We build automation machines for battery-pack makers, whose end-of-line test stations still need people to plug in the high-voltage test leads.
We want a wheeled humanoid factory robot, with two arms and a head with a camera, to take over that station; we expect to sell 100 a year.

1. Both hands work at once. Each handles 4 kg and pushes a plug home with up to 100 N, and the robot must feel a jammed plug before pins bend.
2. The fingertips reach any height from 600 to 1,700 mm above the floor, 500 mm beyond the front of the robot's base.
3. At floor level it fits within 720 x 660 mm. It passes under a 2,000 mm doorway.
4. It travels in any direction, including sideways along the line while facing the pack, at 0.9 m/s or more. With its arms drawn in, all wheels keep their grip when one stands in a 3 mm dip.
5. It weighs no more than 150 kg, for our customers' raised floors.
6. It runs four hours on a charge. No voltage in it passes 60 V d.c.
7. An emergency stop cuts the power to travel, body and arms through two independent channels. Every joint then holds its pose.
8. Customers' tools have the ISO 9409-1-31.5-4-M5 pattern: four M5 screws on a 31.5 mm circle, with a 20 mm pilot.
9. It works in dry halls at up to 35 °C.
10. Technicians exchange a failed joint drive on site with hand tools.

We are machine builders with our own machining and sheet-metal shop. Our toolroom can make at most ten moulds for this product, and we have no foundry. Assembly is by hand.

# The design

**Getting the hands over the pack**

The reach settles the layout. A point 500 mm ahead of a base about 630 mm long lies 815 mm from its middle. I make the arm 280 mm from shoulder to elbow, 250 to the wrist's first axis, 72 to its second and 193 to the fingertips: 795 mm in all. A mast with a vertical lift over the middle therefore fails even at shoulder height. Longer arms would load every arm joint, and a mast at the front edge would keep the weight there all the time.

So the shoulders must move forward, and only when needed. I use a folding column with ankle, knee and hip, links of 285 and 335 mm, and roll axes at ankle and waist. With the ankle 70.5° forward, the knee bent 100° and the torso leaning 45°, the shoulders stand 1,125 mm high and 316 mm ahead of the middle. At 600 mm height the fingertips then reach sqrt(795² - 525²) = 597 mm further, about 600 mm beyond the base. With ankle and knee at 40° and a 15° lean, they reach about 620 mm beyond it at 1,700 mm.

Six axes would place each hand. I give each arm seven, so that the elbow can swing clear of pack walls while the hand stays put. With six in the column and two in the neck, that makes 22 joints.

**Twenty-two joints from five drives**

Designing each joint separately would give 15 sets of pieces, even with both arms alike, and a failed drive would have to be rebuilt inside the robot. I make one kind of module in five sizes: frameless 48 V motor, strain wave gear, crossed roller bearing, torque sensor, brake, encoders and drive board round a hollow shaft. It is fitted and exchanged as a unit. Planetary gears lose on play: 0.1° at the shoulder is 1.4 mm at the fingertips.

The loads with 4 kg in the fingers, arm level and straight, using estimated link weights:

- Shoulder: 4 x 9.81 x 0.776 = 30 N m from the load and about 28 from the arm and tool, so 58. The drive gives 50 continuously and 90 at peak.
- Elbow: about 30 N m, against 30 and 55.
- Wrist pitch: about 12 N m, against 10 and 20.
- Ankle pitch, in the low reach above: the load takes 8 x 9.81 x 1.01 = 79 N m, the arms 18 x 9.81 x 0.67 = 118 and the rest about 70, so about 270. The drive gives 178 and 484.

All four are within peak torque, but full stretch can't be held continuously. The controller must limit the time or close the brakes. These hold more than the drives' peaks: 4 N m x 160 = 640 N m in the legs, and 1.2 x 100 = 120 at the shoulders.

A 100 N push with the tool pointing down has a lever of at most 600 mm at the shoulder: 60 N m, with the arm's own weight helping. Torque sensors in the joints and a six-axis sensor at each hand feel the plug jam.

**Links**

At 100 robots a year, and with no foundry, nearly all links are milled, and the arms' tubes are turned. Those of the column and most of the arms are 7075; lightly loaded ones are 6061. Most are a plate or two plates at a right angle, so that a cutter reaches every face. The forked joints at ankle, knee, hip, waist roll and shoulder roll have a ball bearing behind the module as well, so that side loads don't hang on one ear. Raw edges would cut hands, so our shop breaks the free edges of every plate by 0.5 mm.

Only the left shank plate takes the knee's torque. At its waist it is 66 x 16 mm, so 484 N m gives 484,000 / (16 x 66² / 6) = 42 MPa, or about 50 with its rounded edges, cable groove and screw holes, against a fatigue strength of about 160. The feet stand 152 mm apart, and 484 N m fore and aft puts 3.2 kN on each, or 0.8 kN on each of its four M8 screws; in class 8.8 each clamps with about 16 kN.

**Standing on four wheels**

Two driven wheels with castors can't go sideways. Mecanum wheels can, but come in two hands. Four 200 mm omni wheels across the corners of an octagonal base let one wheel unit serve all four places. At 600°/s the rim runs at 1.05 m/s. That is the speed along a diagonal, the slowest direction.

Four rigid wheels would rock on an uneven floor, so each hangs on a swing arm with 7.7 mm of travel at the wheel. The spring (3 mm wire, 19 mm mean diameter, six coils) has 81,500 x 3⁴ / (8 x 19³ x 6) = 20 N/mm. It acts at twice the wheel's lever, which makes 80 N/mm at the wheel. A 3 mm dip then shifts 3 x 80 / 4 = 60 N, out of about 324 N on each wheel.

The 16 kg battery lies on a 12 mm steel floor plate of about 27 kg, as low as possible. It is 500 mm long, because the wheel drives end some 6 mm from its sides and it can't be wider. In the low reach, arms and load pull with about 110 N m over the front wheels' line. The base, estimated at 81 kg, alone holds 81 x 9.81 x 0.235 = 187.

**Skin and cables**

Eight shells are moulded in ABS, with draft: the large ones of torso and thighs, and smaller ones used two or four times per robot. The others are sintered in nylon, which needs no tooling. The base has bent sheet covers.

Power and bus run from drive to drive through the hollow shafts. The smallest tube has a 7.4 mm bore, so the tools' 16 mm looms must run outside, behind the torso. A fused board in the chest splits the harness to arms and neck.

Edge strip lines the cable holes, so that they don't cut the harness. Where the cables leave no room for it, as in the neck, the rims are rounded to 0.5 mm and polished instead. The model leaves out the strip, these rims and the plates' broken edges.

**Order of work**

Modules are built on the bench. A sleeve backs the front bearing's inner ring while the shaft is pressed in, and the seal follows. The second bearings of the forks are pressed onto bare rear covers, where an anvil fits inside. Then come chassis and wheels, ankle, column, chest, head and arms, most with their shells as they are built, and the outer looms last. End bells and ears go over bearings that already sit on shafts, so they should be warmed first.

**Against the brief**

1. Load: met at peak torque facing forward, missed for continuous holding at full stretch. With the torso turned 90° and leaning 25° to that side, two loaded arms at full stretch need about 160 N m, against the waist's 150, so the controller must bar that pose. The 100 N push is met along the tool; sideways the force sensor's 8 N m allows only 8 / 0.12 = 67 N, so plugs must be gripped in line with the tool. Whether the pads grip a plug at 100 N is to be tested. That a jam is felt before pins bend isn't shown: we must ask the buyer what force the pins bear, and set the stopping force below it.
2. Reach: met, about 600 mm at the low end and 620 at the high end, arms straight. A tool held upright reaches less far.
3. Size: met, about 645 x 595 mm at the base and 1,825 mm high with the head looking up. At chest height the looms stand out some 80 mm behind the base.
4. Travel: met, 1.05 m/s; the dip is met with the arms drawn in. At full stretch the rear wheels carry only about 147 N each and may lift in a deeper dip, and the body nods by about 0.6°, which the cameras must correct.
5. Mass: met by estimate, 132 kg; to be weighed.
6. Charge: met by estimate with a new battery, 1,920 / 380 = 5.05 h, but not shown for a worn one. Worn to 80%, the 48 V 40 Ah battery still gives 1,920 Wh x 0.8 / 380 W = 4.04 h, where 32 Ah would give 3.2 h. That is just 1% over, on an estimated draw that has to be measured before the battery's size is fixed. Voltage: met. The battery's 15 cells reach 15 x 3.65 = 54.8 V at full charge, and the brake chopper is set to 57 V.
7. Stop: met by layout, with two contactors in series, one per channel, and a brake on every axis. The grippers stay powered, to keep hold of the plug. They can then still pinch with 140 N, which stays open: the safety controller must block their motion too. The brakes' reduced holding current is to be confirmed with their maker.
8. Tool pattern: met at the wrist's flange. The force sensor's outer face has four M3 threads instead, so a customer's tool needs an adapter there, which has yet to be drawn, or goes on without the sensor.
9. Heat: not shown. Two fans cool the base only; how warm the joint drives get under their shells at 35 °C has to be worked out, then tested.
10. Exchange: met from the elbows outward and in the neck, though the module's rear cover and the harness's plugs must come off first, as the plugs don't pass the tubes. Missed in the column, shoulders and upper arms, where a fork must be opened: its second ear is pressed over a bearing with retaining compound, and needs heat and a puller (step 2 at the end). Taking a module further apart needs a press.
Tooling: met, eight moulds of ten.

Some weak spots remain. Only waist yaw and neck yaw have hard stops; the other joints rely on the controller and brakes, and must get stops or have their limits watched by the safety controller. The controller must also never lay the column straight forward: the robot would tip, and the ankle's estimated 482 N m would use up its drive. Some moulded shells have sharp inside corners, to be rounded before the moulds are cut.

Two steps come next. Neither is in the model that follows, and both hold up its release, the first for safety and the second for the brief:

1. Tipping: the safety controller must itself watch the angles of column and arms and the travel speed, and cut the power before the robot can tip. Its limits have to be worked out for a sudden stop at full stretch.
2. Ears: let them slide over their bearings without compound, at the cost of slight play there. Each exchange then has to be tried with hand tools, the body above propped and, for the ankle's roll drive, the battery taken out, as it blocks the screws of the feet.

design.py (build123d, millimetres) builds the pieces and their assembly, and ends with product, the parts list, where each made piece names the folder of its shop programs. Its other words: bodies: what moves as one, the first standing still; joins: how the copies of a body hold; joints: a tree, each at 0 in the pose drawn; stops: copies that meet at the end of a range; couples: gears, screws, belts and cables; rolls: how it runs on the floor; springs: their two ends; cables: drawn only; order: each copy with the way it comes from, and how far; show: about six seconds of the product at work; along: threaded on before the wire is fixed; yearly: how many are made in a year; spec: the ratings, loads, sizes and flows of such a product; drives: what moves each axis; tools: tool points with their payload. Part 1 of 4:

FILE: design.py
"""Wheeled humanoid factory robot: omni-wheel base, six-axis folding column, two seven-axis arms, two-axis neck. It faces -x; its left side is -y."""
import math
from dataclasses import dataclass, replace
from functools import cache

from build123d import *

# ---------------------------------------------------------------- skeleton
ANKLE_X, ROLL_Z, ANKLE_RISE = 113, 290, 134
SHANK, THIGH = 285, 335
PELVIS, WAIST = 120, 66                             # hip to waist roll, and on to the waist's output face
SHOULDER_X, SHOULDER_Y, SHOULDER_Z = -8, 215, 266   # in the torso
UPPER_ARM, FOREARM, WRIST, HAND = 280, 250, 72, 48
ARM_TWIST_AT, FOREARM_TWIST_AT = 72, 80             # output faces, below the shoulder and the elbow
NECK_X, NECK_Z = 16, 306                            # neck yaw's output face
NOD_X, NOD_Z = -38, 168                             # from there to the neck's pitch axis
# output faces of the cross axes, from the middle of their links
ROLL_FACE, LEG_FACE, WAIST_FACE, SHOULDER_FACE, SHOULDER_ROLL_FACE, ELBOW_FACE, WRIST_FACE = 70, 69, 62, 54, 52, 34, 42

# the working pose, in degrees
ANKLE_PITCH, KNEE_BEND, HEAD_NOD = 70.5, 100, 25
HIP_BEND, ELBOW_BEND = KNEE_BEND - ANKLE_PITCH, 130
ARM_POSE = {"left": (-27, 40, 8, 97, 30, 19, 14), "right": (-37, 13, 17, 105, -29, 23, -7)}

# ---------------------------------------------------------------- skin
WALL, SEAM, PANEL_RISE = 2.5, 0.4, 1.5
# rows: z, front x, rear x, left y, right y, fullness (2 an ellipse, 6 nearly square)
THIGH_ROWS = [(32, -58, 50, -66, 66, 5), (55, -65, 45, -66, 66, 5), (85, -63, 41, -66, 66, 5), (140, -67, 41, -69, 69, 4.5), (205, -72, 48, -83, 83, 4),
              (260, -76, 57, -91, 91, 4), (305, -78, 69, -93, 93, 4), (340, -78, 73, -93, 93, 4), (375, -66, 62, -92, 92, 4), (398, -44, 40, -90, 90, 4), (410, -15, 13, -86, 86, 4)]
TORSO_ROWS = [(2, -93, 82, -92, 92, 3), (77, -96, 89, -104, 104, 3), (142, -99, 95, -122, 122, 3), (202, -99, 98, -150, 150, 3), (257, -92, 97, -165, 165, 3), (295, -72, 90, -160, 160, 2.9),
              (313, -60, 85, -136, 136, 2.6), (330, -48, 77, -92, 92, 2.4), (349, -38, 65, -58, 58, 2.2), (370, -30, 53, -44, 44, 2.1), (396, -20, 42, -36, 36, 2), (419, -11, 41, -33, 33, 2), (438, -8, 45, -34, 34, 2)]
HEAD_ROWS = [(-113, -54, -32, -14, 14, 2), (-98, -70, 6, -40, 40, 2), (-75, -95, 34, -56, 56, 2.1), (-50, -114, 52, -67, 67, 2.2), (-28, -126, 62, -73, 73, 2.2), (-5, -131, 65, -76, 76, 2.2), (25, -126, 60, -74, 74, 2.2),
             (55, -110, 46, -65, 65, 2.1), (77, -90, 28, -51, 51, 2), (92, -66, 4, -31, 31, 2), (98, -43, -19, -11, 11, 2)]
UPPER_ARM_ROWS = [(18, -25, 30, -50, 16, 3.6), (48, -26, 39, -51, 32, 3.6), (76, -33, 45, -50, 42, 2.7), (98, -44, 47, -50, 46, 2.3), (125, -47, 49, -50, 48, 2.1), (150, -49, 49, -49, 49, 2.1), (165, -47, 47, -47, 47, 2)]
FORK_ROWS = [(-114.4, -47, 47, -46, 46, 2), (-100, -50, 50, -45, 45, 2), (-86, -58, 58, -44, 44, 2.4), (-73, -66, 66, -43, 43, 3.4), (-55, -67, 67, -39, 39, 3.8), (-32, -67, 67, -38, 38, 4), (-10, -66, 66, -37, 37, 4)]
WAIST_ROWS = [(6, -79, 79, -37, 37, 4.5), (20, -79, 79, -45, 45, 4.8), (42, -80, 80, -50, 50, 4.8), (66.5, -80, 80, -53, 53, 4.5)]
ELBOW_ROWS = [(-80, -42, 42, -42, 42, 2), (-70, -38, 38, -41, 41, 2.1), (-56, -28, 28, -39, 38, 2.8), (-42, -22, 22, -39, 36, 4), (-24, -22, 22, -39, 36, 4)]
FOREARM_ROWS = [(14, -23, 23, -4, 54, 3), (42, -28, 28, -26, 54, 3), (68, -39, 39, -39, 54, 2.6), (100, -40, 40, -40, 48, 2.2), (135, -43, 43, -43, 43, 2.1), (169, -42, 42, -42, 42, 2)]


def section(z, x0, x1, y0, y1, n, drafted=None):
    """A closed, rounded outline at height z. drafted: moves each point, for a mould."""
    turns = [math.radians(11.25 + 15 * k) for k in range(24)]
    reach = [(abs(math.cos(t)) ** n + abs(math.sin(t)) ** n) ** (-1 / n) for t in turns]
    points = [((x0 + x1 + (x1 - x0) * r * math.cos(t)) / 2, (y0 + y1 + (y1 - y0) * r * math.sin(t)) / 2, z) for t, r in zip(turns, reach)]
    if drafted:
        points = [(*drafted(x, y, z, (x0 + x1) / 2, (x1 - x0) / 2, (y1 - y0) / 2), z) for x, y, _ in points]
    return Wire([Edge.make_spline([Vector(p) for p in points], periodic=True, parameters=list(range(25)))])


def even(rows):
    """Rows at even steps, on curves that pass through the given ones and never overshoot them."""
    steps = [math.hypot(b[0] - a[0], max(abs(v - u) for u, v in zip(a[1:5], b[1:5]))) for a, b in zip(rows, rows[1:])]
    rates = [[(v - u) / h for u, v in zip(a, b)] for a, b, h in zip(rows, rows[1:], steps)]
    slopes = [rates[0], *([2 * p * q / (p + q) if p * q > 0 else 0 for p, q in zip(a, b)] for a, b in zip(rates, rates[1:])), rates[-1]]
    out, count = [], min(max(round(sum(steps) / 20), 10), 26)
    for i in range(count):
        s, k = i * sum(steps) / (count - 1), 0
        while k < len(steps) - 1 and s > steps[k]:
            s, k = s - steps[k], k + 1
        t, h = s / steps[k], steps[k]
        out.append([(1 + 2 * t) * (1 - t) ** 2 * a + t * (1 - t) ** 2 * h * p + t * t * (3 - 2 * t) * b + t * t * (t - 1) * h * q for a, b, p, q in zip(rows[k], rows[k + 1], slopes[k], slopes[k + 1])])
    return out


def flowing(rows, wall=0.0, shut=(False, False), drafted=None):
    """A smooth solid along z through the rows; with a wall, the room inside it, which runs out through the ends that aren't shut."""
    rows = even(rows)
    if wall:
        inner = []
        for k, row in enumerate(rows):
            a, b = rows[max(k - 1, 0)], rows[min(k + 1, len(rows) - 1)]
            slopes = [(b[i] - a[i]) / (b[0] - a[0]) * (1 if i % 2 else -1) for i in range(1, 5)]
            mean = sum(slopes) / 4
            drop = -wall * mean / math.hypot(1, mean)
            inner.append([row[0] + drop, *(row[i] + (wall * math.hypot(1, s) + s * drop) * (1 if i % 2 else -1) for i, s in zip(range(1, 5), slopes)), row[5]])
        inner[0][0] = rows[0][0] + (wall if shut[0] else -0.5)
        inner[-1][0] = rows[-1][0] - (wall if shut[1] else -0.5)
        rows = inner
    return Solid.make_loft([section(*row, drafted) for row in rows])


X, Y, Z = (1, 0, 0), (0, 1, 0), (0, 0, 1)
FRONT, LEFT, UP, DOWN = (-1, 0, 0), (0, -1, 0), (0, 0, 1), (0, 0, -1)


def place(at, facing, across=None):
    """A frame at that point whose z looks along facing."""
    return Location(Plane(at, x_dir=across or (Y if abs(facing[0]) > 0.7 else X), z_dir=facing))


def rod(r, a, b):
    return Solid.make_cylinder(r, (Vector(b) - Vector(a)).length, Plane(a, z_dir=Vector(b) - Vector(a)))


def block(a, b):
    return Solid.make_box(*(abs(q - p) for p, q in zip(a, b)), Plane([min(p, q) for p, q in zip(a, b)]))


def outline(*points):
    return Face(Wire.make_polygon([(*p, 0) for p in points]))


def rounded(face, *corners):
    """The face with radii (x, y, r) at those corners."""
    for x, y, r in corners:
        face = face.fillet_2d(r, [face.vertices().sort_by_distance((x, y, 0))[0]])
    return face


def prism(face, at, low, high):
    """The face, swept along the z of that frame."""
    return at * Solid.extrude(Pos(0, 0, low) * face, (0, 0, high - low))


SIDE_VIEW = Location(Plane.XZ)      # x to the rear, y up; sweeps toward the left
FRONT_VIEW = Location(Plane.YZ)     # x to the right side, y up; sweeps toward the rear


# ---------------------------------------------------------------- screws and holes
HEAD = {2: (3.8, 2), 2.5: (4.5, 2.5), 3: (5.5, 3), 4: (7, 4), 5: (8.5, 5), 6: (10, 6), 8: (13, 8)}   # ISO 4762: diameter, height
KEY = {2: 1.5, 2.5: 2, 3: 2.5, 4: 3, 5: 4, 6: 5, 8: 6}
CLEAR = {2: 2.4, 2.5: 2.9, 3: 3.4, 4: 4.5, 5: 5.5, 6: 6.6, 8: 9}
SINK = {2: 4.4, 2.5: 5.2, 3: 6.2, 4: 7.8, 5: 9.5, 6: 11, 8: 14.5}
PITCH = {2: 0.4, 2.5: 0.45, 3: 0.5, 4: 0.7, 5: 0.8, 6: 1, 8: 1.25}
SINK_EXTRA, FIT, BOND, PRESS, LEAD_IN = 0.4, 0.04, 0.06, 0.02, 0.4     # every screw in metal goes in with threadlocker, every press fit with retaining compound
LOW = (Align.CENTER, Align.CENTER, Align.MIN)
HIGH = (Align.CENTER, Align.CENTER, Align.MAX)


@dataclass(frozen=True)
class Bolts:
    """A bolt circle."""
    pcd: float
    m: float
    count: int
    length: float
    start: float = 0

    def points(self):
        turns = [math.radians(self.start + 360 * k / self.count) for k in range(self.count)]
        return [(self.pcd / 2 * math.cos(t), self.pcd / 2 * math.sin(t)) for t in turns]

    def on(self, z, up=1):
        """The places on the face at z that looks up (1) or down (-1)."""
        return [Location((x, y, z), (0 if up > 0 else 180, 0, 0)) for x, y in self.points()]


def drill(places, d, depth):
    """Holes into the piece being built, against each place's z."""
    with Locations(*places):
        Cylinder(d / 2, depth, align=HIGH, mode=Mode.SUBTRACT)


def tap_depth(m, engaged):
    """How deep a blind hole is drilled for a screw that goes in so far."""
    return math.ceil(engaged + 3.5 * PITCH[m])


def half_section(*points):
    """The outline (radius, z) that a round piece is revolved from."""
    return Plane.XZ * Face(Wire.make_polygon([(r, z, 0) for r, z in points]))


def ring_section(bore, outside, z0, z1):
    return half_section((bore / 2, z0), (outside / 2, z0), (outside / 2, z1), (bore / 2, z1))


@cache
def make_cap_screw(m, length):
    with BuildPart() as screw:
        Cylinder(HEAD[m][0] / 2, HEAD[m][1], align=LOW)
        Cylinder(m / 2, length, align=HIGH)
        with BuildSketch(Plane.XY.offset(HEAD[m][1])):
            RegularPolygon(KEY[m] / 2, 6, major_radius=False)
        extrude(amount=-m / 2, mode=Mode.SUBTRACT)
    return screw.part


@cache
def make_ring(bore, outside, z0, z1):
    with BuildPart() as ring:
        revolve(ring_section(bore, outside, z0, z1), Axis.Z)
    return ring.part


# ---------------------------------------------------------------- joint modules
@dataclass(frozen=True)
class Module:
    """One size of joint module. z = 0 is the output face; gear, motor, brake and board lie below it."""
    size: int           # strain wave gear size
    ratio: int
    od: float
    flange_d: float
    flange_t: float
    pilot_d: float      # the output's spigot
    race_bore: float    # crossed roller bearing
    race_w: float
    sensor_t: float
    cup_d: float        # flexspline
    cup_l: float
    boss_d: float
    boss_t: float
    spline_d: float     # circular spline
    spline_t: float
    fixing: Bolts       # link, bearing and circular spline to the housing
    output: Bolts       # next link, flange and bearing to the torque sensor
    cup_bolts: Bolts
    cover_bolts: Bolts
    board_bolts: Bolts
    grip: float         # of the next link, under the output screws' heads
    shaft_d: float
    bearing: tuple      # name, outside, width
    seal: tuple         # outside, width
    tube: tuple         # outside, wall
    stator: tuple       # outside, length, bore
    brake: tuple        # outside, length, N m
    board: tuple        # outside, bore, room for parts, output track, motor track
    cover: tuple        # bore, end wall
    idler: bool         # the cover carries a second bearing for a forked link
    grams: tuple        # crossed roller, gear, sensor, motor, brake

    z_race = property(lambda s: -s.flange_t - s.race_w)
    z_sensor = property(lambda s: s.z_race - s.sensor_t)
    z_gear = property(lambda s: s.z_sensor - s.cup_l)
    z_seat = property(lambda s: s.z_gear - RELIEF - s.seal[1] - 0.5)
    z_web = property(lambda s: s.z_seat - s.bearing[2])
    z_stator = property(lambda s: s.z_web - 0.5)
    z_bell = property(lambda s: s.z_stator - s.stator[1] - BELL_PILOT - 0.5)
    z_rear_bearing = property(lambda s: s.z_bell + BELL_PILOT)
    z_brake = property(lambda s: s.z_rear_bearing - s.bearing[2] - 1)
    z_posts = property(lambda s: s.z_brake - s.brake[1])
    z_board = property(lambda s: s.z_posts - POSTS)
    z_room = property(lambda s: s.z_board - BOARD_T - s.board[2])
    z_cover = property(lambda s: s.z_room - s.cover[1])
    span = property(lambda s: -s.z_cover + s.cover_bolts.m + 1)     # from the output face to the idler bearing
    ring_bore = property(lambda s: s.flange_d + 3)
    ring_t = property(lambda s: s.flange_t - RING_GAP)
    tube_bore = property(lambda s: s.tube[0] - 2 * s.tube[1])
    rotor_bore = property(lambda s: s.shaft_d + 3)
    bell_seat = property(lambda s: max(s.stator[0], s.board_bolts.pcd + 2 * LEAD_ROOM))     # the housing's mouth clears the board's screws and the motor's leads
    lead_way = property(lambda s: Bolts(s.board_bolts.pcd, 3 if s.size < 25 else 4, 1, 0, 30))     # for the motor's leads, through end bell and brake
    z_gauge = property(lambda s: s.z_race - s.sensor_t / 2)     # where the torque sensor's lead enters the tube


RELIEF, BELL_PILOT, POSTS, BOARD_T, RING_GAP, SPIGOT, LIP, AIR_GAP = 1, 1.5, 4.5, 1.6, 1, 2.5, 2, 0.4
FIN_W, FIN_DEEP, FINS = 2, 3, 2
WINDING_HEAD, LEAD_ROOM = 2, 3
END_FLOAT, SQUEEZE = 0.25, 0.2      # room behind a shaft's second bearing; oversize of rubber
CAM_STRAIN = 0.0016                 # the wave generator's interference, by the shaft's diameter; it keeps the thin shaft at half of its yield
LEG_CABLE, ARM_CABLE, THIN_CABLE, LOOM = 6, 4, 3, 16
ARM_BOARD, LEG_BOARD = (44, 10, 4.9, 20, 30), (72, 18, 6.9, 32, 44)
ARM_BOARD_PCD, LEG_BOARD_PCD = 38, 64
MOTOR_WIRES = {ARM_BOARD: (18.2, 8, 1.15), LEG_BOARD: (30.3, 11.8, 2.15)}      # their three holes: from the axis, apart, diameter
PLUGS = {ARM_BOARD: {"harness": (150, 14.2), "sensor": (210, 12.6), "brake": (128, 18), "thermistor": (-56, 18)},
         LEG_BOARD: {"harness": (150, 29.5), "sensor": (210, 19), "brake": (122, 28.5), "thermistor": (72, 26)}}     # degrees, from the axis
J14 = Module(14, 100, 56, 32, 8, 14, 18, 7, 5, 35.6, 14, 23, 2.5, 50, 6, Bolts(44, 3, 4, 35, 45), Bolts(25, 3, 6, 25), Bolts(17, 3, 8, 6, 22.5), Bolts(50.5, 2.5, 3, 35, 90), Bolts(ARM_BOARD_PCD, 2, 3, 20, 90), 6,
             12, ("6801", 21, 5), (18, 3), (9, 0.8), (38, 13.5, 25), (44, 9, 0.4), ARM_BOARD, (45.5, 2), False, (130, 75, 25, 70, 65))
J17 = Module(17, 100, 64, 41, 9, 16, 22, 8, 6, 43.2, 16, 30, 3, 60, 6.5, Bolts(54, 3, 6, 40), Bolts(32, 4, 6, 30), Bolts(22, 4, 8, 8, 22.5), Bolts(58.5, 2.5, 3, 35, 90), Bolts(ARM_BOARD_PCD, 2, 3, 20, 90), 8,
             15, ("6802", 24, 5), (21, 3), (11, 0.8), (50, 17.5, 31), (52, 10, 0.7), ARM_BOARD, (53.5, 2), False, (190, 120, 45, 150, 100))
J20 = Module(20, 100, 74, 49, 9, 20, 28, 9, 6, 50.8, 18, 36, 3, 70, 7.5, Bolts(62, 3, 8, 45, 22.5), Bolts(40, 4, 8, 30, 22.5), Bolts(28, 4, 10, 8, 18), Bolts(68, 2.5, 4, 35, 45), Bolts(ARM_BOARD_PCD, 2, 3, 20, 90), 7,
             17, ("6803", 26, 5), (23, 3), (13, 1), (60, 18.5, 38), (60, 10, 1.2), ARM_BOARD, (63, 2), True, (280, 180, 60, 230, 140))
J25 = Module(25, 100, 90, 60, 11, 24, 36, 10, 7, 63.5, 20, 45, 3.5, 85, 10, Bolts(75, 4, 8, 50, 22.5), Bolts(50, 5, 8, 35, 22.5), Bolts(35, 5, 8, 10, 22.5), Bolts(82, 4, 4, 40, 45), Bolts(LEG_BOARD_PCD, 3, 3, 25, 90), 8,
             20, ("6804", 32, 7), (26, 4), (16, 1), (70, 21.5, 45), (72, 12, 2.5), LEG_BOARD, (74, 3), True, (480, 330, 110, 380, 250))
J32 = Module(32, 160, 114, 82, 13, 30, 52, 12, 9, 81.3, 24, 62, 4, 110, 14, Bolts(100, 5, 8, 60, 22.5), Bolts(68, 6, 8, 40, 22.5), Bolts(50, 6, 12, 12, 15), Bolts(106, 4, 4, 40, 45), Bolts(LEG_BOARD_PCD, 3, 3, 25, 90), 8,
             25, ("6805", 37, 7), (32, 4), (20, 1), (94, 25.5, 62), (90, 12, 4), LEG_BOARD, (98, 3), True, (900, 750, 280, 780, 400))
MODULES = {j.size: j for j in (J14, J17, J20, J25, J32)}


def fixing_seat(j):
    """Where the heads of the fixing screws bear."""
    return -RING_GAP - HEAD[j.fixing.m][1] - SINK_EXTRA


# Behind their rings, the roll modules of ankle and waist lie in a cradle, and two screws draw a collar of the housing into it
CRADLE_H, COLLAR_RISE, COLLAR_LEAD, CRADLE_SCREW, CRADLE_GRIP, CRADLE_PITCH = 6, 0.5, 1, (6, 20), 9, 14


def cradle_seats(j, above=0):
    """Where the heads of the cradle's screws bear, over the housing's solid web."""
    return [place((j.od / 2 + COLLAR_RISE + CRADLE_GRIP + above, s * CRADLE_PITCH / 2, (j.z_gear + j.z_stator) / 2), X) for s in (1, -1)]


@cache
def make_output_flange(size):
    j, c = MODULES[size], LEAD_IN
    pilot, plug, seat, z_plug = (j.pilot_d - FIT) / 2, (j.race_bore - FIT) / 2, (j.tube[0] + BOND) / 2, -j.flange_t - j.race_w / 2
    with BuildPart() as flange:
        revolve(half_section((j.tube_bore / 2, SPIGOT), (pilot - c, SPIGOT), (pilot, SPIGOT - c), (pilot, 0), (j.flange_d / 2 - c, 0), (j.flange_d / 2, -c), (j.flange_d / 2, -j.flange_t), (plug, -j.flange_t),
                             (plug, z_plug + c), (plug - c, z_plug), (seat + c, z_plug), (seat, z_plug + c), (seat, 0), (j.tube_bore / 2, 0)), Axis.Z)
        drill(j.output.on(0), CLEAR[j.output.m], j.flange_t)
    return flange.part


@cache
def make_cable_tube(size):
    j = MODULES[size]
    with BuildPart() as tube:
        with BuildSketch():
            Circle(j.tube[0] / 2)
            Circle(j.tube_bore / 2, mode=Mode.SUBTRACT)
        extrude(amount=j.z_posts - 3)
        drill([place((j.tube[0] / 2, 0, j.z_gauge), X)], CLEAR[2], j.tube[0] / 2)
    return tube.part


@cache
def make_housing(size):
    j, c = MODULES[size], LEAD_IN
    r, lip, seal, seat, room, relief = j.od / 2, (j.spline_d + FIT) / 2, j.seal[0] / 2, (j.bearing[1] - PRESS) / 2, (j.stator[0] + BOND) / 2, j.cup_d / 2 + 1
    mouth, z_core = (j.bell_seat + BOND) / 2, j.z_stator - j.stator[1] + WINDING_HEAD
    counterbore = [(room, z_core + c), (room + c, z_core), (mouth, z_core)] if mouth > room else []
    with BuildPart() as housing:
        revolve(half_section((r, j.z_gear + LIP), (lip + c, j.z_gear + LIP), (lip, j.z_gear + LIP - c), (lip, j.z_gear), (relief, j.z_gear), (relief, j.z_gear - RELIEF), (seal, j.z_gear - RELIEF), (seal, j.z_seat),
                             (seat, j.z_seat), (seat, j.z_web + c), (seat + c, j.z_web), (room - 2, j.z_web), (room - 2, j.z_stator), (room, j.z_stator), *counterbore, (mouth, j.z_bell + c), (mouth + c, j.z_bell), (r, j.z_bell)), Axis.Z)
        for top in fin_grooves(j):
            revolve(ring_section(j.od - 2 * fin_depth(j), j.od, top - FIN_W, top), Axis.Z, mode=Mode.SUBTRACT)
        drill(j.fixing.on(j.z_gear), j.fixing.m, tap_depth(j.fixing.m, j.fixing.length + j.z_gear - fixing_seat(j)))
        m, reach = j.cover_bolts.m, j.cover_bolts.length - j.z_bell + j.z_cover
        drill(j.cover_bolts.on(j.z_bell, -1), m, tap_depth(m, reach))
        if reach > 2 * m:       # the mouth is relieved, so that the screw engages two diameters and the fine tap cuts no more than it must
            drill(j.cover_bolts.on(j.z_bell, -1), CLEAR[m], reach - 2 * m)
        if j.size > 20:
            revolve(half_section((r, j.z_stator), (r + COLLAR_RISE, j.z_stator), (r + COLLAR_RISE, j.z_gear + LIP - COLLAR_LEAD), (r, j.z_gear + LIP)), Axis.Z)
            drill(cradle_seats(j, -CRADLE_GRIP), CRADLE_SCREW[0], tap_depth(CRADLE_SCREW[0], CRADLE_SCREW[1] - CRADLE_GRIP))
    return housing.part


def fin_grooves(j):
    """The upper edges of the cooling grooves, between the front and the rear tapped holes."""
    return [j.z_web - 1 - 2 * FIN_W * k for k in range(FINS if j.size > 20 else 1)]


def fin_depth(j):
    return FIN_DEEP if j.size > 20 else 1


def shaft_section(j, stock=0.0):
    """stock: left on the two ground seats."""
    bore, r, big, c, z_end = j.tube[0] / 2 + 0.4, j.shaft_d / 2 + stock, (j.rotor_bore - BOND) / 2, 0.3 + stock, j.z_posts - 1.3
    return [(bore, j.z_gear + j.spline_t), (r - c, j.z_gear + j.spline_t), (r, j.z_gear + j.spline_t - c), (r, j.z_web), (big, j.z_web), (big, j.z_rear_bearing), (r, j.z_rear_bearing), (r, z_end + c), (r - c, z_end), (bore, z_end)]


@cache
def make_rotor_shaft(size, stock=0.0):
    with BuildPart() as shaft:
        revolve(half_section(*shaft_section(MODULES[size], stock)), Axis.Z)
    return shaft.part


@cache
def make_end_bell(size):
    j, c = MODULES[size], LEAD_IN
    pilot, seat, step, z_floor = (j.bell_seat + BOND - FIT) / 2, (j.bearing[1] - PRESS) / 2, (j.cover[0] - FIT) / 2, j.z_brake + 1 - END_FLOAT
    with BuildPart() as bell:
        revolve(half_section((seat + c, j.z_rear_bearing), (pilot - c, j.z_rear_bearing), (pilot, j.z_rear_bearing - c), (pilot, j.z_bell), (j.od / 2, j.z_bell), (j.od / 2, j.z_brake + BELL_PILOT), (step, j.z_brake + BELL_PILOT),
                             (step, j.z_brake + c), (step - c, j.z_brake), (seat - 1.2, j.z_brake), (seat - 1.2, z_floor), (seat, z_floor), (seat, j.z_rear_bearing - c)), Axis.Z)
        drill(j.cover_bolts.on(j.z_bell), CLEAR[j.cover_bolts.m], j.z_bell - j.z_brake)
        drill(j.board_bolts.on(j.z_brake, -1), j.board_bolts.m, j.z_rear_bearing - j.z_brake)
        drill(j.board_bolts.on(j.z_rear_bearing), CLEAR[j.board_bolts.m], BELL_PILOT)
        drill(j.lead_way.on(j.z_rear_bearing), CLEAR[j.lead_way.m], j.z_rear_bearing - j.z_brake)
    return bell.part


COVER_SCREW, COVER_GRIP, COVER_TAP = (2.5, 8), 2.5, 8


def cable_port(j):
    """Where the harness leaves through the cover's wall, toward -y."""
    return place((0, -j.od / 2, j.z_room + j.board[2] / 2 + 1.3), LEFT)


def cap_mounts(j):
    """Two holes in the rear cover for a barrel's cap."""
    return Bolts(j.cover_bolts.pcd, COVER_SCREW[0], 2, COVER_SCREW[1]).on(j.z_cover, -1)


@cache
def make_rear_cover(size):
    j, c = MODULES[size], LEAD_IN
    r, room, bore, z_rim, stub = j.od / 2, j.cover[0] / 2, j.tube_bore / 2, j.z_brake + BELL_PILOT, j.shaft_d / 2
    z_stub = END_FLOAT - j.span - j.bearing[2]
    journal = [(stub + 1.5, j.z_cover), (stub + 1.5, END_FLOAT - j.span), (stub, END_FLOAT - j.span), (stub, z_stub + c), (stub - c, z_stub), (bore, z_stub)] if j.idler else [(bore, j.z_cover)]
    with BuildPart() as cover:
        revolve(half_section((bore, j.z_room), (room, j.z_room), (room, z_rim - c), (room + c, z_rim), (r, z_rim), (r, j.z_cover + c), (r - c, j.z_cover), *journal), Axis.Z)
        drill(j.cover_bolts.on(j.z_cover, -1), CLEAR[j.cover_bolts.m], z_rim - j.z_cover)
        drill([cable_port(j)], j.board[2] + 2, r - room + 1)
        if not j.idler:
            drill(cap_mounts(j), COVER_SCREW[0], COVER_TAP)
    return cover.part


@cache
def make_drive_board(size):
    j = MODULES[size]
    reach, apart, hole = MOTOR_WIRES[j.board]
    with BuildPart() as board:
        with BuildSketch():
            Circle(j.board[0] / 2)
            Circle(j.board[1] / 2, mode=Mode.SUBTRACT)
            with Locations(*[(x, -y) for x, y in j.board_bolts.points()]):
                Circle(j.board_bolts.m / 2 + 0.1, mode=Mode.SUBTRACT)
            with Locations(Rot(0, 0, -j.lead_way.start) * Pos(reach, 0)), GridLocations(0, apart, 1, 3):
                Circle(hole / 2, mode=Mode.SUBTRACT)
        extrude(amount=BOARD_T)
    return board.part


@cache
def make_outer_race(size):
    j = MODULES[size]
    bore, lip, skirt, z_spline = j.flange_d / 2 + 0.5, (j.ring_bore - FIT) / 2, j.cup_d / 2 + 1, j.z_gear + j.spline_t
    with BuildPart() as race:
        revolve(half_section((bore, -j.flange_t + LIP), (lip, -j.flange_t + LIP), (lip, -j.flange_t), (j.od / 2, -j.flange_t), (j.od / 2, z_spline - LIP), ((j.spline_d + FIT) / 2, z_spline - LIP), ((j.spline_d + FIT) / 2, z_spline),
                             (skirt, z_spline), (skirt, j.z_sensor + 1), (bore, j.z_sensor + 1)), Axis.Z)
        drill(j.fixing.on(-j.flange_t), CLEAR[j.fixing.m], -j.flange_t - z_spline)
    return race.part


@cache
def make_inner_race(size):
    j = MODULES[size]
    with BuildPart() as race:
        revolve(ring_section(j.race_bore, j.flange_d + 0.9, j.z_race, -j.flange_t), Axis.Z)
        drill(j.output.on(-j.flange_t), CLEAR[j.output.m], j.race_w)
    return race.part


@cache
def make_torque_sensor(size):
    """A rim and a hub with a thin gauged web between them."""
    j = MODULES[size]
    bore, plug, web = j.tube[0] / 2 + 1, (j.race_bore - FIT) / 2, (j.output.pcd - j.output.m + j.cup_bolts.pcd + j.cup_bolts.m) / 4
    with BuildPart() as sensor:
        revolve(half_section((bore, j.z_race + LIP), (plug, j.z_race + LIP), (plug, j.z_race), (j.flange_d / 2, j.z_race), (j.flange_d / 2, j.z_sensor + 0.4), (web + 0.4, j.z_sensor + 0.4), (web + 0.4, j.z_race - 1.5),
                             (web - 0.4, j.z_race - 1.5), (web - 0.4, j.z_sensor), (bore, j.z_sensor)), Axis.Z)
        drill(j.output.on(j.z_race), j.output.m, j.sensor_t)
        drill(j.cup_bolts.on(j.z_sensor, -1), j.cup_bolts.m, j.sensor_t + LIP)
    return sensor.part


CUP_WALL = 0.4


@cache
def make_flexspline(size):
    j = MODULES[size]
    bore, r = j.tube[0] / 2 + 1, j.cup_d / 2
    with BuildPart() as cup:
        revolve(half_section((bore, j.z_sensor), (r, j.z_sensor), (r, j.z_gear), (r - CUP_WALL, j.z_gear), (r - CUP_WALL, j.z_sensor - CUP_WALL), (j.boss_d / 2, j.z_sensor - CUP_WALL), (j.boss_d / 2, j.z_sensor - j.boss_t),
                             (bore, j.z_sensor - j.boss_t)), Axis.Z)
        drill(j.cup_bolts.on(j.z_sensor), CLEAR[j.cup_bolts.m], j.boss_t)
    return cup.part


@cache
def make_circular_spline(size):
    j = MODULES[size]
    with BuildPart() as spline:
        revolve(ring_section(j.cup_d + 0.3, j.spline_d, j.z_gear, j.z_gear + j.spline_t), Axis.Z)
        drill(j.fixing.on(j.z_gear, -1), CLEAR[j.fixing.m], j.spline_t)
    return spline.part


@cache
def make_wave_generator(size):
    j = MODULES[size]
    bore, r, z0, z1 = j.shaft_d * (1 - CAM_STRAIN) / 2, j.cup_d / 2 - CUP_WALL - 0.1, j.z_gear, j.z_gear + j.spline_t
    with BuildPart() as cam:
        revolve(half_section((bore, z0), (r, z0), (r, z1), (0.8 * r, z1), (0.8 * r, z1 - 2), (bore, z1 - 2)), Axis.Z)
    return cam.part


@cache
def make_stator(size):
    j = MODULES[size]
    r, bore, z0, z1, heads = j.stator[0] / 2, j.stator[2] / 2, j.z_stator - j.stator[1], j.z_stator, WINDING_HEAD
    with BuildPart() as stator:
        revolve(half_section((bore + 1, z1), (r, z1), (r, z0 + heads), (r - 1, z0 + heads), (r - 1, z0), (bore + 1, z0), (bore + 1, z0 + heads), (bore, z0 + heads), (bore, z1 - heads), (bore + 1, z1 - heads)), Axis.Z)
    return stator.part


def make_rotor(size):
    j = MODULES[size]
    return make_ring(j.rotor_bore, j.stator[2] - 2 * AIR_GAP, j.z_stator - j.stator[1] + 1.5, j.z_stator - 1.5)


BRAKE_DISC_T = 3


def brake_disc_d(j):
    return j.board_bolts.pcd - 2 * CLEAR[j.board_bolts.m] - 1


@cache
def make_brake_body(size):
    """Spring-applied, with three posts for the drive board."""
    j = MODULES[size]
    room, bore, z_floor = brake_disc_d(j) / 2 + 0.4, j.shaft_d / 2 + 2.5, j.z_brake - BRAKE_DISC_T - 0.6
    with BuildPart() as brake:
        revolve(half_section((room, j.z_brake), (j.brake[0] / 2, j.z_brake), (j.brake[0] / 2, j.z_posts), (bore, j.z_posts), (bore, z_floor), (room, z_floor)), Axis.Z)
        with Locations(*j.board_bolts.on(j.z_posts, -1)):
            Cylinder(j.board_bolts.m + 0.3, POSTS, align=LOW)
        drill(j.board_bolts.on(j.z_brake), CLEAR[j.board_bolts.m], j.brake[1] + POSTS)
        drill(j.lead_way.on(j.z_brake), CLEAR[j.lead_way.m], j.brake[1])
    return brake.part


def make_brake_disc(size):
    j = MODULES[size]
    return make_ring(j.shaft_d + BOND, brake_disc_d(j), j.z_brake - BRAKE_DISC_T - 0.3, j.z_brake - 0.3)


@cache
def make_motor_encoder_ring(size):
    j = MODULES[size]
    bore, z = (j.shaft_d + BOND) / 2, j.z_posts
    with BuildPart() as ring:
        revolve(half_section((bore, z + 3), (bore + 1.5, z + 3), (bore + 1.5, z - 0.4), (j.board[4] / 2, z - 0.4), (j.board[4] / 2, z - 3), (j.board[3] / 2 + 0.6, z - 3), (j.board[3] / 2 + 0.6, z - 1.3), (bore, z - 1.3)), Axis.Z)
    return ring.part


def make_output_encoder_ring(size):
    j = MODULES[size]
    return make_ring(j.tube[0] + BOND, j.board[3], j.z_posts - 3, j.z_posts - 1.7)


def make_shaft_seal(size):
    """It keeps the gear's grease from the motor. Inside the shaft the long, narrow gap round the tube does so; the tube's lead hole is potted, and the case's faces have sealant."""
    j = MODULES[size]
    return make_ring(j.shaft_d - SQUEEZE, j.seal[0] + SQUEEZE, j.z_seat + 0.5, j.z_gear - RELIEF)


def make_lead_bush(size):
    """Lines the end bell's hole for the motor's leads."""
    j = MODULES[size]
    return make_ring(j.lead_way.m - 0.6, CLEAR[j.lead_way.m] + SQUEEZE, 0, j.z_bell - j.z_brake)


def make_port_grommet(size):
    """It is slit, and closes round the harness."""
    j = MODULES[size]
    return make_ring((ARM_CABLE if j.board == ARM_BOARD else LEG_CABLE) + 0.4, j.board[2] + 2 + SQUEEZE, (j.cover[0] - j.od) / 2, -0.4)


def make_bearing_ring(size, outer):
    j = MODULES[size]
    shoulder = j.shaft_d + 0.32 * (j.bearing[1] - j.shaft_d)
    return make_ring(shoulder + 0.4, j.bearing[1], 0, j.bearing[2]) if outer else make_ring(j.shaft_d, shoulder, 0, j.bearing[2])


# ---------------------------------------------------------------- links: milled from 7075 and 6061; all but the shank and its caps are hidden
# Each module's frame in the link that holds it or that it drives; its -y is the side of the cable port.
ROLL = place((-ROLL_FACE, 0, 0), FRONT, Z)
PITCH_AXIS = place((0, -LEG_FACE, 0), LEFT, Z)
WAIST_ROLL = place((-WAIST_FACE, 0, 0), FRONT, DOWN)
WAIST_YAW = place((0, 0, 0), DOWN)
SHOULDER_PITCH = place((0, SHOULDER_FACE, 0), LEFT)
SHOULDER_ROLL = place((-SHOULDER_ROLL_FACE, 0, 0), FRONT, DOWN)
ARM_TWIST = place((0, 0, UPPER_ARM - ARM_TWIST_AT), UP, Y)
ELBOW = place((0, -ELBOW_FACE, 0), LEFT)
FOREARM_TWIST = place((0, 0, FOREARM - FOREARM_TWIST_AT), UP)
WRIST_PITCH = place((0, WRIST_FACE, 0), Y, FRONT)
WRIST_YAW = place((-WRIST_FACE, 0, 0), FRONT, Y)
NECK_YAW = place((0, 0, 0), UP)
NECK_PITCH = place((0, WRIST_FACE, 0), Y, FRONT)
CUTTER_R, RING_RIM, CABLE_SLOT, WEB_GAP = 7, 2.5, (6, 8), 1.5


def ring_r(j):
    return j.od / 2 + (RING_RIM if j.size > 14 else 2)


def cut_ring(j, case):
    """The bore and the sunk screw holes of a plate that holds a module."""
    face = case * Pos(0, 0, -RING_GAP)
    drill([face], j.ring_bore, j.ring_t)
    drill([face * p for p in j.fixing.on(0)], CLEAR[j.fixing.m], j.ring_t)
    drill([face * p for p in j.fixing.on(0)], SINK[j.fixing.m], HEAD[j.fixing.m][1] + SINK_EXTRA)


def cut_foot(j, out, thickness=None):
    """The pilot bore and the screw holes of a plate that a module drives."""
    thickness = thickness or j.grip
    drill([out * Pos(0, 0, thickness)], j.pilot_d, thickness)
    drill([out * p for p in j.output.on(thickness)], CLEAR[j.output.m], thickness)
    if thickness > j.grip:
        drill([out * p for p in j.output.on(thickness)], SINK[j.output.m], thickness - j.grip)


def cut_cable_slot(j, out, turn, length):
    """A way for the harness from the pilot bore, between two output screws."""
    with BuildSketch(Plane(out * Rot(0, 0, turn))) as slot:
        with Locations((length / 2, 0)):
            SlotCenterToCenter(length, CABLE_SLOT[j.size > 20])
    extrude(slot.sketch, j.grip, mode=Mode.SUBTRACT)


def cut_idler(j, case, thickness):
    """The seat of the second bearing, behind a module."""
    face = case * Pos(0, 0, -j.span)
    drill([face], j.bearing[1] - PRESS, j.bearing[2])
    drill([face], j.bearing[1] - 3, thickness)


# A pin in a curved groove stops the two upright axes just past their ranges. On the other axes the controller's limits stand alone
STOP_PIN, STOP_PROUD, STOP_DEEP, OVERRUN = (5, 10), 4.5, 4, 4
WAIST_STOP, NECK_STOP = (45, 0, 90), (28.5, 180, 80)      # the pin's radius and direction, and the axis's range to each side


def stop_spot(stop, out):
    return out * Rot(0, 0, stop[1]) * Pos(stop[0], 0, 0)


def cut_stop_groove(stop, case):
    r, turn, swing = stop
    with BuildSketch(Plane(case * Pos(0, 0, -RING_GAP) * Rot(0, 0, turn))) as groove:
        SlotArc(Edge.make_circle(r, start_angle=-swing - OVERRUN, end_angle=swing + OVERRUN), STOP_PIN[0] + 0.4)
    extrude(groove.sketch, -STOP_DEEP, mode=Mode.SUBTRACT)


def cut_mounts(mounts):
    drill(mounts, COVER_SCREW[0], COVER_TAP)


def keyhole(r, half, reach, blend=CUTTER_R):
    """A round end of radius r with a neck that runs to y = reach."""
    s = math.copysign(1, reach)
    if half >= r:
        edges = [Edge.make_three_point_arc((-r, 0), (0, -s * r), (r, 0)), *Wire.make_polygon([(r, 0), (r, reach), (-r, reach), (-r, 0)], close=False).edges()]
    else:
        y = s * math.sqrt((r + blend) ** 2 - (half + blend) ** 2)
        tx, ty = (half + blend) * r / (r + blend), y * r / (r + blend)
        edges = [Edge.make_three_point_arc((-tx, ty), (0, -s * r), (tx, ty)), *Wire.make_polygon([(half, y), (half, reach), (-half, reach), (-half, y)], close=False).edges()]
        edges += [Edge.make_tangent_arc((k * half, y), (0, -s), (k * tx, ty)) for k in (1, -1)]
    return Face(Wire(edges))


def angle_plates(head, base, half, gusset=None, base_outline=None):
    """Two plates at a right angle. head: (inner y, outer y, radius), round about y. base: (inner z, outer z, radius), round about z. gusset: its legs up the head and along the base."""
    (y_in, y_out, head_r), (z_in, z_out, base_r) = head, base
    solids = [prism(keyhole(head_r, half, z_out), SIDE_VIEW, -y_in, -y_out), prism(base_outline or keyhole(base_r, half, y_out), Location(), z_in, z_out)]
    if gusset:
        y, z = y_in - math.copysign(gusset[1], y_in), z_in - math.copysign(gusset[0], z_in)
        y2, z2 = y - math.copysign(6, y_in), z - math.copysign(6, z_in)
        web = outline((y_out, z_out), (y2, z_out), (y2, z_in), (y, z_in), (y_in, z), (y_in, z2), (y_out, z2))
        solids.append(prism(rounded(web, (y, z_in, CUTTER_R), (y_in, z, CUTTER_R)), FRONT_VIEW, -half, half))
    return solids


def cross_plates(lower, lower_face, upper, upper_face, rise, half, notched=False):
    """Two rings at a right angle, joined by a web between their modules. The lower ring faces -x, the upper one -y."""
    x, y, z0, z1 = -lower_face + RING_GAP, -upper_face + RING_GAP, lower.od / 2 + WEB_GAP, rise - upper.od / 2 - WEB_GAP
    web = outline((x, y), (half, y), (half, half), (x, half))
    if notched:
        web = rounded(outline((x, -half), (-half, -half), (-half, y), (half, y), (half, half), (x, half)), (-half, -half, 8.5))
    return [prism(keyhole(ring_r(lower), half, z1), FRONT_VIEW, x, x + lower.ring_t), prism(keyhole(ring_r(upper), half, z0 - rise), Pos(0, 0, rise) * SIDE_VIEW, -y, -y - upper.ring_t),
            prism(web, Location(), z0, z1)]


def add_cradle(j, case, half):
    """A bed on the web, from the ring to the end of the housing's collar, with its sunk screw holes."""
    web, (m, length) = j.od / 2 + WEB_GAP, CRADLE_SCREW
    bed = block((web - CRADLE_H, -half, -j.flange_t), (web, half, j.z_stator))
    add(case * bed.cut(rod(j.od / 2 + COLLAR_RISE, (0, 0, 0), (0, 0, j.z_bell))))
    drill([case * seat for seat in cradle_seats(j)], CLEAR[m], length)
    drill([case * seat for seat in cradle_seats(j, length)], SINK[m], length)


def rim_mounts(j, case, *angles):
    """Shell screws in the edge of a ring."""
    return [case * Rot(0, 0, a) * place((ring_r(j), 0, -RING_GAP - j.ring_t / 2), X) for a in angles]

# ---- ankle
TOP_PLATE_Z, FOOT_T, FOOT_R, FOOT_HALF, FOOT_SCREW_Y, CROSS_HALF = 212, 14, 45, 70, (20, 56), 40
FOOT_X = (-ROLL_FACE - FOOT_T / 2, J32.span - ROLL_FACE + FOOT_T / 2)
ANKLE_PITCH_AXIS = Pos(0, 0, ANKLE_RISE) * PITCH_AXIS


def foot_outline():
    drop = TOP_PLATE_Z - ROLL_Z
    lean = math.atan2(drop + 16, FOOT_HALF) + math.acos(FOOT_R / math.hypot(FOOT_HALF, drop + 16))
    y, z = FOOT_R * math.cos(lean), FOOT_R * math.sin(lean)
    return Face(Wire([Edge.make_three_point_arc((y, z), (0, FOOT_R), (-y, z)), *Wire.make_polygon([(-y, z), (-FOOT_HALF, drop + 16), (-FOOT_HALF, drop), (FOOT_HALF, drop), (FOOT_HALF, drop + 16), (y, z)], close=False).edges()]))


def foot_seats(x, z):
    return [place((x, s * y, z), DOWN) for y in FOOT_SCREW_Y for s in (1, -1)]


def make_front_foot():
    with BuildPart() as foot:
        extrude(Plane.YZ.offset(FOOT_X[0] - FOOT_T / 2) * foot_outline(), FOOT_T, dir=X)
        cut_foot(J32, ROLL, FOOT_T)
        drill(foot_seats(FOOT_X[0], TOP_PLATE_Z - ROLL_Z), 8, tap_depth(8, 13))
    return foot.part


def make_rear_foot():
    with BuildPart() as foot:
        extrude(Plane.YZ.offset(FOOT_X[1] - FOOT_T / 2) * foot_outline(), FOOT_T, dir=X)
        cut_idler(J32, ROLL, FOOT_T)
        drill(foot_seats(FOOT_X[1], TOP_PLATE_Z - ROLL_Z), 8, tap_depth(8, 13))
    return foot.part


def make_ankle_cross():
    with BuildPart() as cross:
        add(cross_plates(J32, ROLL_FACE, J32, LEG_FACE, ANKLE_RISE, CROSS_HALF))
        add_cradle(J32, ROLL, CROSS_HALF)
        cut_ring(J32, ROLL)
        cut_ring(J32, ANKLE_PITCH_AXIS)
        cut_mounts(rim_mounts(J32, ANKLE_PITCH_AXIS, 90, -90))
    return cross.part


# ---- shank: its side plates and caps are the outside
SHANK_R, SHANK_WAIST, SHANK_T, SHANK_EDGE = 62, 33, 16, 5
CAP_D, CAP_T, CAP_GRIP, CAP_POCKET, CAP_BOLTS = 110, 2, 1, 92, Bolts(101, 2, 12, 5, 15)
BRIDGE_SCREWS, BRIDGE_SINK = [(x, z) for x in (-19, 17) for z in (88, 152)], 12
CABLE_WAY = 11


def shank_outline():
    hollow = ((SHANK / 2) ** 2 + SHANK_WAIST ** 2 - SHANK_R ** 2) / (2 * (SHANK_R - SHANK_WAIST))
    x, z = (v * SHANK_R / (SHANK_R + hollow) for v in (SHANK_WAIST + hollow, SHANK / 2))
    arcs = [((-x, z), (0, -SHANK_R), (x, z)), ((x, z), (SHANK_WAIST, SHANK / 2), (x, SHANK - z)), ((x, SHANK - z), (0, SHANK + SHANK_R), (-x, SHANK - z)), ((-x, SHANK - z), (-SHANK_WAIST, SHANK / 2), (-x, z))]
    return Face(Wire([Edge.make_three_point_arc(*arc) for arc in arcs]))


def cap_places(side):
    """The floors of the two cap recesses on the left (-1) or right (1) plate."""
    return [place((0, side * (LEG_FACE + SHANK_T - CAP_T), z), (0, side, 0)) for z in (0, SHANK)]


def shank_plate(side):
    with BuildPart() as plate:
        extrude(Plane.XZ.offset(-side * LEG_FACE) * shank_outline(), SHANK_T, dir=(0, side, 0))
        fillet(plate.faces().sort_by(Axis.Y)[-(side > 0)].edges(), SHANK_EDGE)
        for at in cap_places(side):
            drill([at * Pos(0, 0, CAP_T)], CAP_D + 0.4, CAP_T)
            drill([at], CAP_POCKET, SHANK_T - CAP_T - J32.grip)
            drill([at * p for p in CAP_BOLTS.on(0)], CAP_BOLTS.m, tap_depth(CAP_BOLTS.m, CAP_BOLTS.length - CAP_GRIP))
    return plate.part


def bridge_seats(y, side=1):
    """Four long screws go in from the right, so that the left plate shows none."""
    return [place((x, y, z), (0, side, 0)) for x, z in BRIDGE_SCREWS]


def make_shank_plate_left():
    with BuildPart() as plate:
        add(shank_plate(-1))
        for z in (0, SHANK):
            cut_foot(J32, Pos(0, 0, z) * PITCH_AXIS)
        with BuildSketch(Plane.XZ.offset(LEG_FACE)):
            with Locations((0, SHANK / 2)):
                SlotOverall(SHANK - 52, CABLE_WAY, rotation=90)
        extrude(amount=J32.grip + 2, mode=Mode.SUBTRACT)
        drill(bridge_seats(-LEG_FACE), 6, tap_depth(6, 8))
    return plate.part


def make_shank_plate_right():
    with BuildPart() as plate:
        add(shank_plate(1))
        for z in (0, SHANK):
            cut_idler(J32, Pos(0, 0, z) * PITCH_AXIS, SHANK_T)
        drill(bridge_seats(LEG_FACE + SHANK_T), CLEAR[6], SHANK_T)
        drill(bridge_seats(LEG_FACE + SHANK_T), SINK[6], BRIDGE_SINK)
    return plate.part


def make_joint_cap():
    with BuildPart() as cap:
        with BuildSketch():
            Circle(CAP_D / 2)
        extrude(amount=CAP_T)
        drill(CAP_BOLTS.on(CAP_T), CLEAR[CAP_BOLTS.m], CAP_T)
        drill(CAP_BOLTS.on(CAP_T), SINK[CAP_BOLTS.m], CAP_T - CAP_GRIP)
    return cap.part


BRIDGE_Z, BRIDGE_HALF, BRIDGE_SLOPE, BRIDGE_WALL, BRIDGE_SKIN = (68, 212), 30, (168, -8), 10, 4


def make_shank_bridge():
    """A trough, open on its underside; its top slopes away where the thigh folds down."""
    (z0, z1), x = BRIDGE_Z, BRIDGE_HALF
    with BuildPart() as bridge:
        extrude(Plane.XZ.offset(-LEG_FACE) * outline((-x, z0), (x, z0), (x, BRIDGE_SLOPE[0]), (BRIDGE_SLOPE[1], z1), (-x, z1)), 2 * LEG_FACE, dir=LEFT)
        with BuildSketch(Plane.YZ.offset(-x)):
            with Locations((0, (z0 + BRIDGE_SLOPE[0]) / 2)):
                RectangleRounded(2 * (LEG_FACE - BRIDGE_WALL), BRIDGE_SLOPE[0] - z0 - 2 * BRIDGE_SKIN, 8.5)
        extrude(amount=2 * x - BRIDGE_SKIN, mode=Mode.SUBTRACT)
        drill(bridge_seats(LEG_FACE), CLEAR[6], 2 * LEG_FACE)
    return bridge.part


# ---- thigh
THIGH_HALF, THIGH_WEB_Y, THIGH_EAR_T, THIGH_STEP, THIGH_SPACER_Z = 31, (45, 58), 10, (228, 262), (100, 250)
THIGH_WEB_Z, THIGH_RING_TO = {-1: 65, 1: 98}, 92
KNEE_FLARE, KNEE_FLARE_Z, KNEE_FLARE_R, KNEE_PLAY = 8, 56, 20, 0.5     # the left web widens, and reaches down round the knee's module
THIGH_SHIFT = -8    # the frame runs in front of the line from knee to hip
SPACER_SCREWS = [(THIGH_SHIFT + x, z) for x in (-22, 22) for z in (110, 205)]
HIP_AXIS, KNEE_AXIS = Pos(0, 0, THIGH) * PITCH_AXIS, place((0, -LEG_FACE, 0), LEFT, FRONT)
KNEE_MOUNTS = rim_mounts(J32, KNEE_AXIS, 90, 135)


def thigh_mounts(side):
    return [place((x, side * y, z), (0, side, 0)) for x, y, z in ((-18, THIGH_WEB_Y[1], 220), (15, THIGH_WEB_Y[1], 186), (THIGH_SHIFT, THIGH_WEB_Y[1], 124))]


def knee_saddle(x0, x1):
    """The wide foot of a web that runs between x0 and x1."""
    wide0, wide1, z0, z1, top = x0 - KNEE_FLARE, x1 + KNEE_FLARE, KNEE_FLARE_Z, THIGH_RING_TO, THIGH_SPACER_Z[0]
    return rounded(outline((wide0, 0), (wide1, 0), (wide1, z0), (x1, z1), (x1, top), (x0, top), (x0, z1), (wide0, z0)), (x0, z1, KNEE_FLARE_R), (x1, z1, KNEE_FLARE_R))


def thigh_plate(side):
    """A web under the shell that steps out to the ear at the hip; the left one also steps out to a ring at the knee."""
    def slab(face, z, y0, y1):
        return prism(face, Pos(0, 0, z) * SIDE_VIEW, -side * y0, -side * y1)

    x0, x1, ring_y = THIGH_SHIFT - THIGH_HALF, THIGH_SHIFT + THIGH_HALF, LEG_FACE - RING_GAP
    ear = outline((x0, THIGH_STEP[0]), (x1, THIGH_STEP[0]), (x1, THIGH), (x0, THIGH))
    with BuildPart() as plate:
        add(slab(outline((x0, THIGH_WEB_Z[side]), (x1, THIGH_WEB_Z[side]), (x1, THIGH_STEP[1]), (x0, THIGH_STEP[1])), 0, *THIGH_WEB_Y))
        if side < 0:
            neck, saddle, ring_back = with_round(outline((x0, 0), (x1, 0), (x1, THIGH_RING_TO), (x0, THIGH_RING_TO)), 0, ring_r(J32)), knee_saddle(x0, x1), ring_y - J32.ring_t
            add(slab((saddle - Face(Wire.make_circle(J32.od / 2 + KNEE_PLAY))).face(), 0, THIGH_WEB_Y[0], ring_back))
            add(slab(with_round(saddle, 0, ring_r(J32)), 0, ring_back, THIGH_WEB_Y[1]))
            add(slab(neck, 0, THIGH_WEB_Y[1], THIGH_WEB_Y[1] + 3))
            add(slab((neck & Face(Wire.make_circle(LEG_BARREL_R))).face(), 0, THIGH_WEB_Y[1] + 3, ring_y))
        add(slab(outline((x0, THIGH_STEP[0]), (x1, THIGH_STEP[0]), (x1, THIGH_STEP[1]), (x0, THIGH_STEP[1])), 0, THIGH_WEB_Y[1], LEG_FACE))
        add(slab(with_round(ear, THIGH, FOOT_R), 0, LEG_FACE, LEG_FACE + THIGH_EAR_T))
        drill([place((x, side * THIGH_WEB_Y[1], z), (0, side, 0)) for x, z in SPACER_SCREWS], CLEAR[6], THIGH_WEB_Y[1] - THIGH_WEB_Y[0])
        drill([place((x, side * THIGH_WEB_Y[1], z), (0, side, 0)) for x, z in SPACER_SCREWS], SINK[6], 6)
        cut_mounts(thigh_mounts(side))
    return plate.part


def with_round(face, z, r):
    """The face and a disc at (0, z), blended where they meet."""
    whole = (face + Pos(0, z) * Face(Wire.make_circle(r))).faces()[0]
    corners = [v for v in whole.vertices() if abs(math.hypot(v.X, v.Y - z) - r) < 0.01 and abs(v.Y - z) > 1]
    return whole.fillet_2d(9, corners)


def make_thigh_plate_left():
    with BuildPart() as plate:
        add(thigh_plate(-1))
        cut_ring(J32, KNEE_AXIS)
        cut_mounts(KNEE_MOUNTS)
        cut_foot(J32, HIP_AXIS, THIGH_EAR_T)
    return plate.part


def make_thigh_plate_right():
    with BuildPart() as plate:
        add(thigh_plate(1))
        cut_idler(J32, HIP_AXIS, THIGH_EAR_T)
    return plate.part


def make_thigh_spacer():
    (z0, z1), y = THIGH_SPACER_Z, THIGH_WEB_Y[0]
    with BuildPart() as spacer:
        with BuildSketch(Plane.XZ.offset(-y)):
            with Locations((THIGH_SHIFT, (z0 + z1) / 2)):
                RectangleRounded(2 * THIGH_HALF, z1 - z0, 4)
            with Locations((THIGH_SHIFT, 157.5)):
                RectangleRounded(2 * THIGH_HALF - 8, 78, 9, mode=Mode.SUBTRACT)
            with Locations((THIGH_SHIFT, 230)):
                RectangleRounded(2 * THIGH_HALF - 8, 32, 9, mode=Mode.SUBTRACT)
        extrude(amount=2 * y)
        drill([place((x, s * y, z), (0, s, 0)) for x, z in SPACER_SCREWS for s in (1, -1)], 6, tap_depth(6, 14))
    return spacer.part


# ---- pelvis and waist
PELVIS_HIP = place((0, -LEG_FACE, 0), LEFT, DOWN)
PELVIS_ROLL, PELVIS_HALF = Pos(0, 0, PELVIS) * WAIST_ROLL, 36


def make_pelvis_cross():
    with BuildPart() as cross:
        add([Pos(0, 0, PELVIS) * Rot(180, 0, 0) * mirror_y(s) for s in cross_plates(J25, WAIST_FACE, J32, LEG_FACE, PELVIS, PELVIS_HALF)])
        add_cradle(J25, PELVIS_ROLL, PELVIS_HALF)
        cut_ring(J32, PELVIS_HIP)
        cut_ring(J25, PELVIS_ROLL)
        cut_mounts(rim_mounts(J32, PELVIS_HIP, 90, -90) + rim_mounts(J25, PELVIS_ROLL, 90, -90))
    return cross.part


def mirror_y(shape):
    return shape.mirror(Plane.XZ)


@dataclass(frozen=True)
class Fork:
    """A fork about x that straddles one module and stands on the output of the next."""
    held: Module
    driven: Module
    face: float
    drop: float     # from the axis to the next output face
    half: float
    ear_r: float
    screws: tuple   # y of the screws that hold the second ear

    rear = property(lambda f: f.held.span - f.face)
    ear_t = property(lambda f: f.face + f.held.grip - f.rear)
    seat = property(lambda f: place((0, 0, f.drop), (0, 0, -math.copysign(1, f.drop)), Y))
    middle = property(lambda f: f.drop - math.copysign(f.driven.grip / 2, f.drop))

    def ear_seats(self, x):
        return [place((x, y, self.middle), X) for y in self.screws]

    def mounts(self, rear):
        x, s = (self.rear + self.ear_t, 1) if rear else (-self.face - self.held.grip, -1)
        return [place((x, y, self.drop * 0.6), (s, 0, 0)) for y in (-self.half / 2, self.half / 2)]


WAIST_FORK = Fork(J25, J25, WAIST_FACE, WAIST, 34, 34, (-24, -8, 8, 24))
SHOULDER_FORK = Fork(J20, J17, SHOULDER_ROLL_FACE, -ARM_TWIST_AT, 23, 27, (-15, 0, 15))
EAR_GRIP, EAR_PAST = 4, 0.6


def fork_piece(f, out):
    x0, inner = -f.face - f.held.grip, f.drop - math.copysign(f.driven.grip, f.drop)
    plates = angle_plates((f.face, -x0, f.ear_r), (inner, f.drop, 0), f.half, (6, 6), outline((-f.half, -f.rear), (f.half, -f.rear), (f.half, -x0), (-f.half, -x0)))
    with BuildPart() as fork:
        add([Rot(0, 0, 90) * s for s in plates])
        cut_foot(f.held, out)
        cut_foot(f.driven, f.seat)
        cut_cable_slot(f.driven, f.seat, -math.copysign(90, f.drop), -x0)
        drill(f.ear_seats(f.rear), 4, tap_depth(4, 8))
        drill(f.mounts(False), COVER_SCREW[0], f.held.grip)
    return fork.part


def fork_ear(f, case):
    with BuildPart() as ear:
        extrude(Plane.YZ.offset(f.rear) * keyhole(f.half, f.half, f.drop + math.copysign(EAR_PAST, f.drop)), f.ear_t, dir=X)
        cut_idler(f.held, case, f.ear_t)
        drill(f.ear_seats(f.rear + f.ear_t), CLEAR[4], f.ear_t)
        drill(f.ear_seats(f.rear + f.ear_t), SINK[4] - 0.4, f.ear_t - EAR_GRIP)
        drill(f.mounts(True), COVER_SCREW[0], f.ear_t)
    return ear.part


def make_waist_fork():
    with BuildPart() as fork:
        add(fork_piece(WAIST_FORK, WAIST_ROLL))
        drill([stop_spot(WAIST_STOP, Pos(0, 0, WAIST))], STOP_PIN[0] + 0.1, STOP_PIN[1] - STOP_PROUD)
    return fork.part


def make_waist_ear():
    return fork_ear(WAIST_FORK, WAIST_ROLL)


# ---- chest frame
CHEST_X, CHEST_T, WAIST_PLATE_Y, NECK_PLATE_Y = 50, 5, 52, 48
SOCKET_Y, SOCKET_HALF, SOCKET_R, SOCKET_SCREW_Z = (84, 104), 42, 41.5, (-22, 22)
SOCKET_BEVEL, SOCKET_SCREW_IN = 13, 5
SOCKET_SCREWS = [(y, SHOULDER_Z + z) for y in (SOCKET_Y[0] + SOCKET_SCREW_IN, SOCKET_Y[1] - SOCKET_SCREW_IN) for z in SOCKET_SCREW_Z]     # four through each chest plate
CHEST_OUTLINE = [(WAIST_PLATE_Y, 1), (WAIST_PLATE_Y, 30), (SOCKET_Y[1], SHOULDER_Z - 70), (SOCKET_Y[1], SHOULDER_Z + 28), (SOCKET_Y[1] - 34, SHOULDER_Z + 39)]
CHEST_SCREWS = {"waist": [(y, RING_GAP + J25.ring_t / 2) for y in (-42, -31, 31, 42)], "neck": [(y, NECK_Z - RING_GAP - J14.ring_t / 2) for y in (-36, 36)],
                "socket": [(s * y, z) for s in (1, -1) for y, z in SOCKET_SCREWS]}
SHELL_SCREWS = [(s * y, z) for s in (1, -1) for y, z in ((52, 50), (74, 148), (72, 198))]
NECK_CASE = Pos(NECK_X, 0, NECK_Z) * NECK_YAW
SOCKET_CASE = Pos(SHOULDER_X, -SHOULDER_Y, SHOULDER_Z) * SHOULDER_PITCH


HUB_BOARD, HUB_CORNER, HUB_SCREWS, HUB_SPACER = (70, 48), 3, [(x, -17) for x in (-30, 30)], 6
HUB_PLUGS = {"column": (0, -11), "left": (24, 8), "right": (-24, 8), "neck": (0, 14)}
HUB_AT = place((CHEST_X - HUB_SPACER, 0, 157), FRONT, LEFT)


def make_chest_board():
    with BuildPart() as board:
        with BuildSketch():
            RectangleRounded(*HUB_BOARD, HUB_CORNER)
            with Locations(*HUB_SCREWS):
                Circle(1.6, mode=Mode.SUBTRACT)
        extrude(amount=BOARD_T)
    return board.part


def chest_seats(side, spots, x):
    return [place((side * x, y, z), (side, 0, 0)) for y, z in spots]


def collar_mounts():
    return [place((NECK_X, y, NECK_Z - RING_GAP), UP) for y in (-44, 44)]
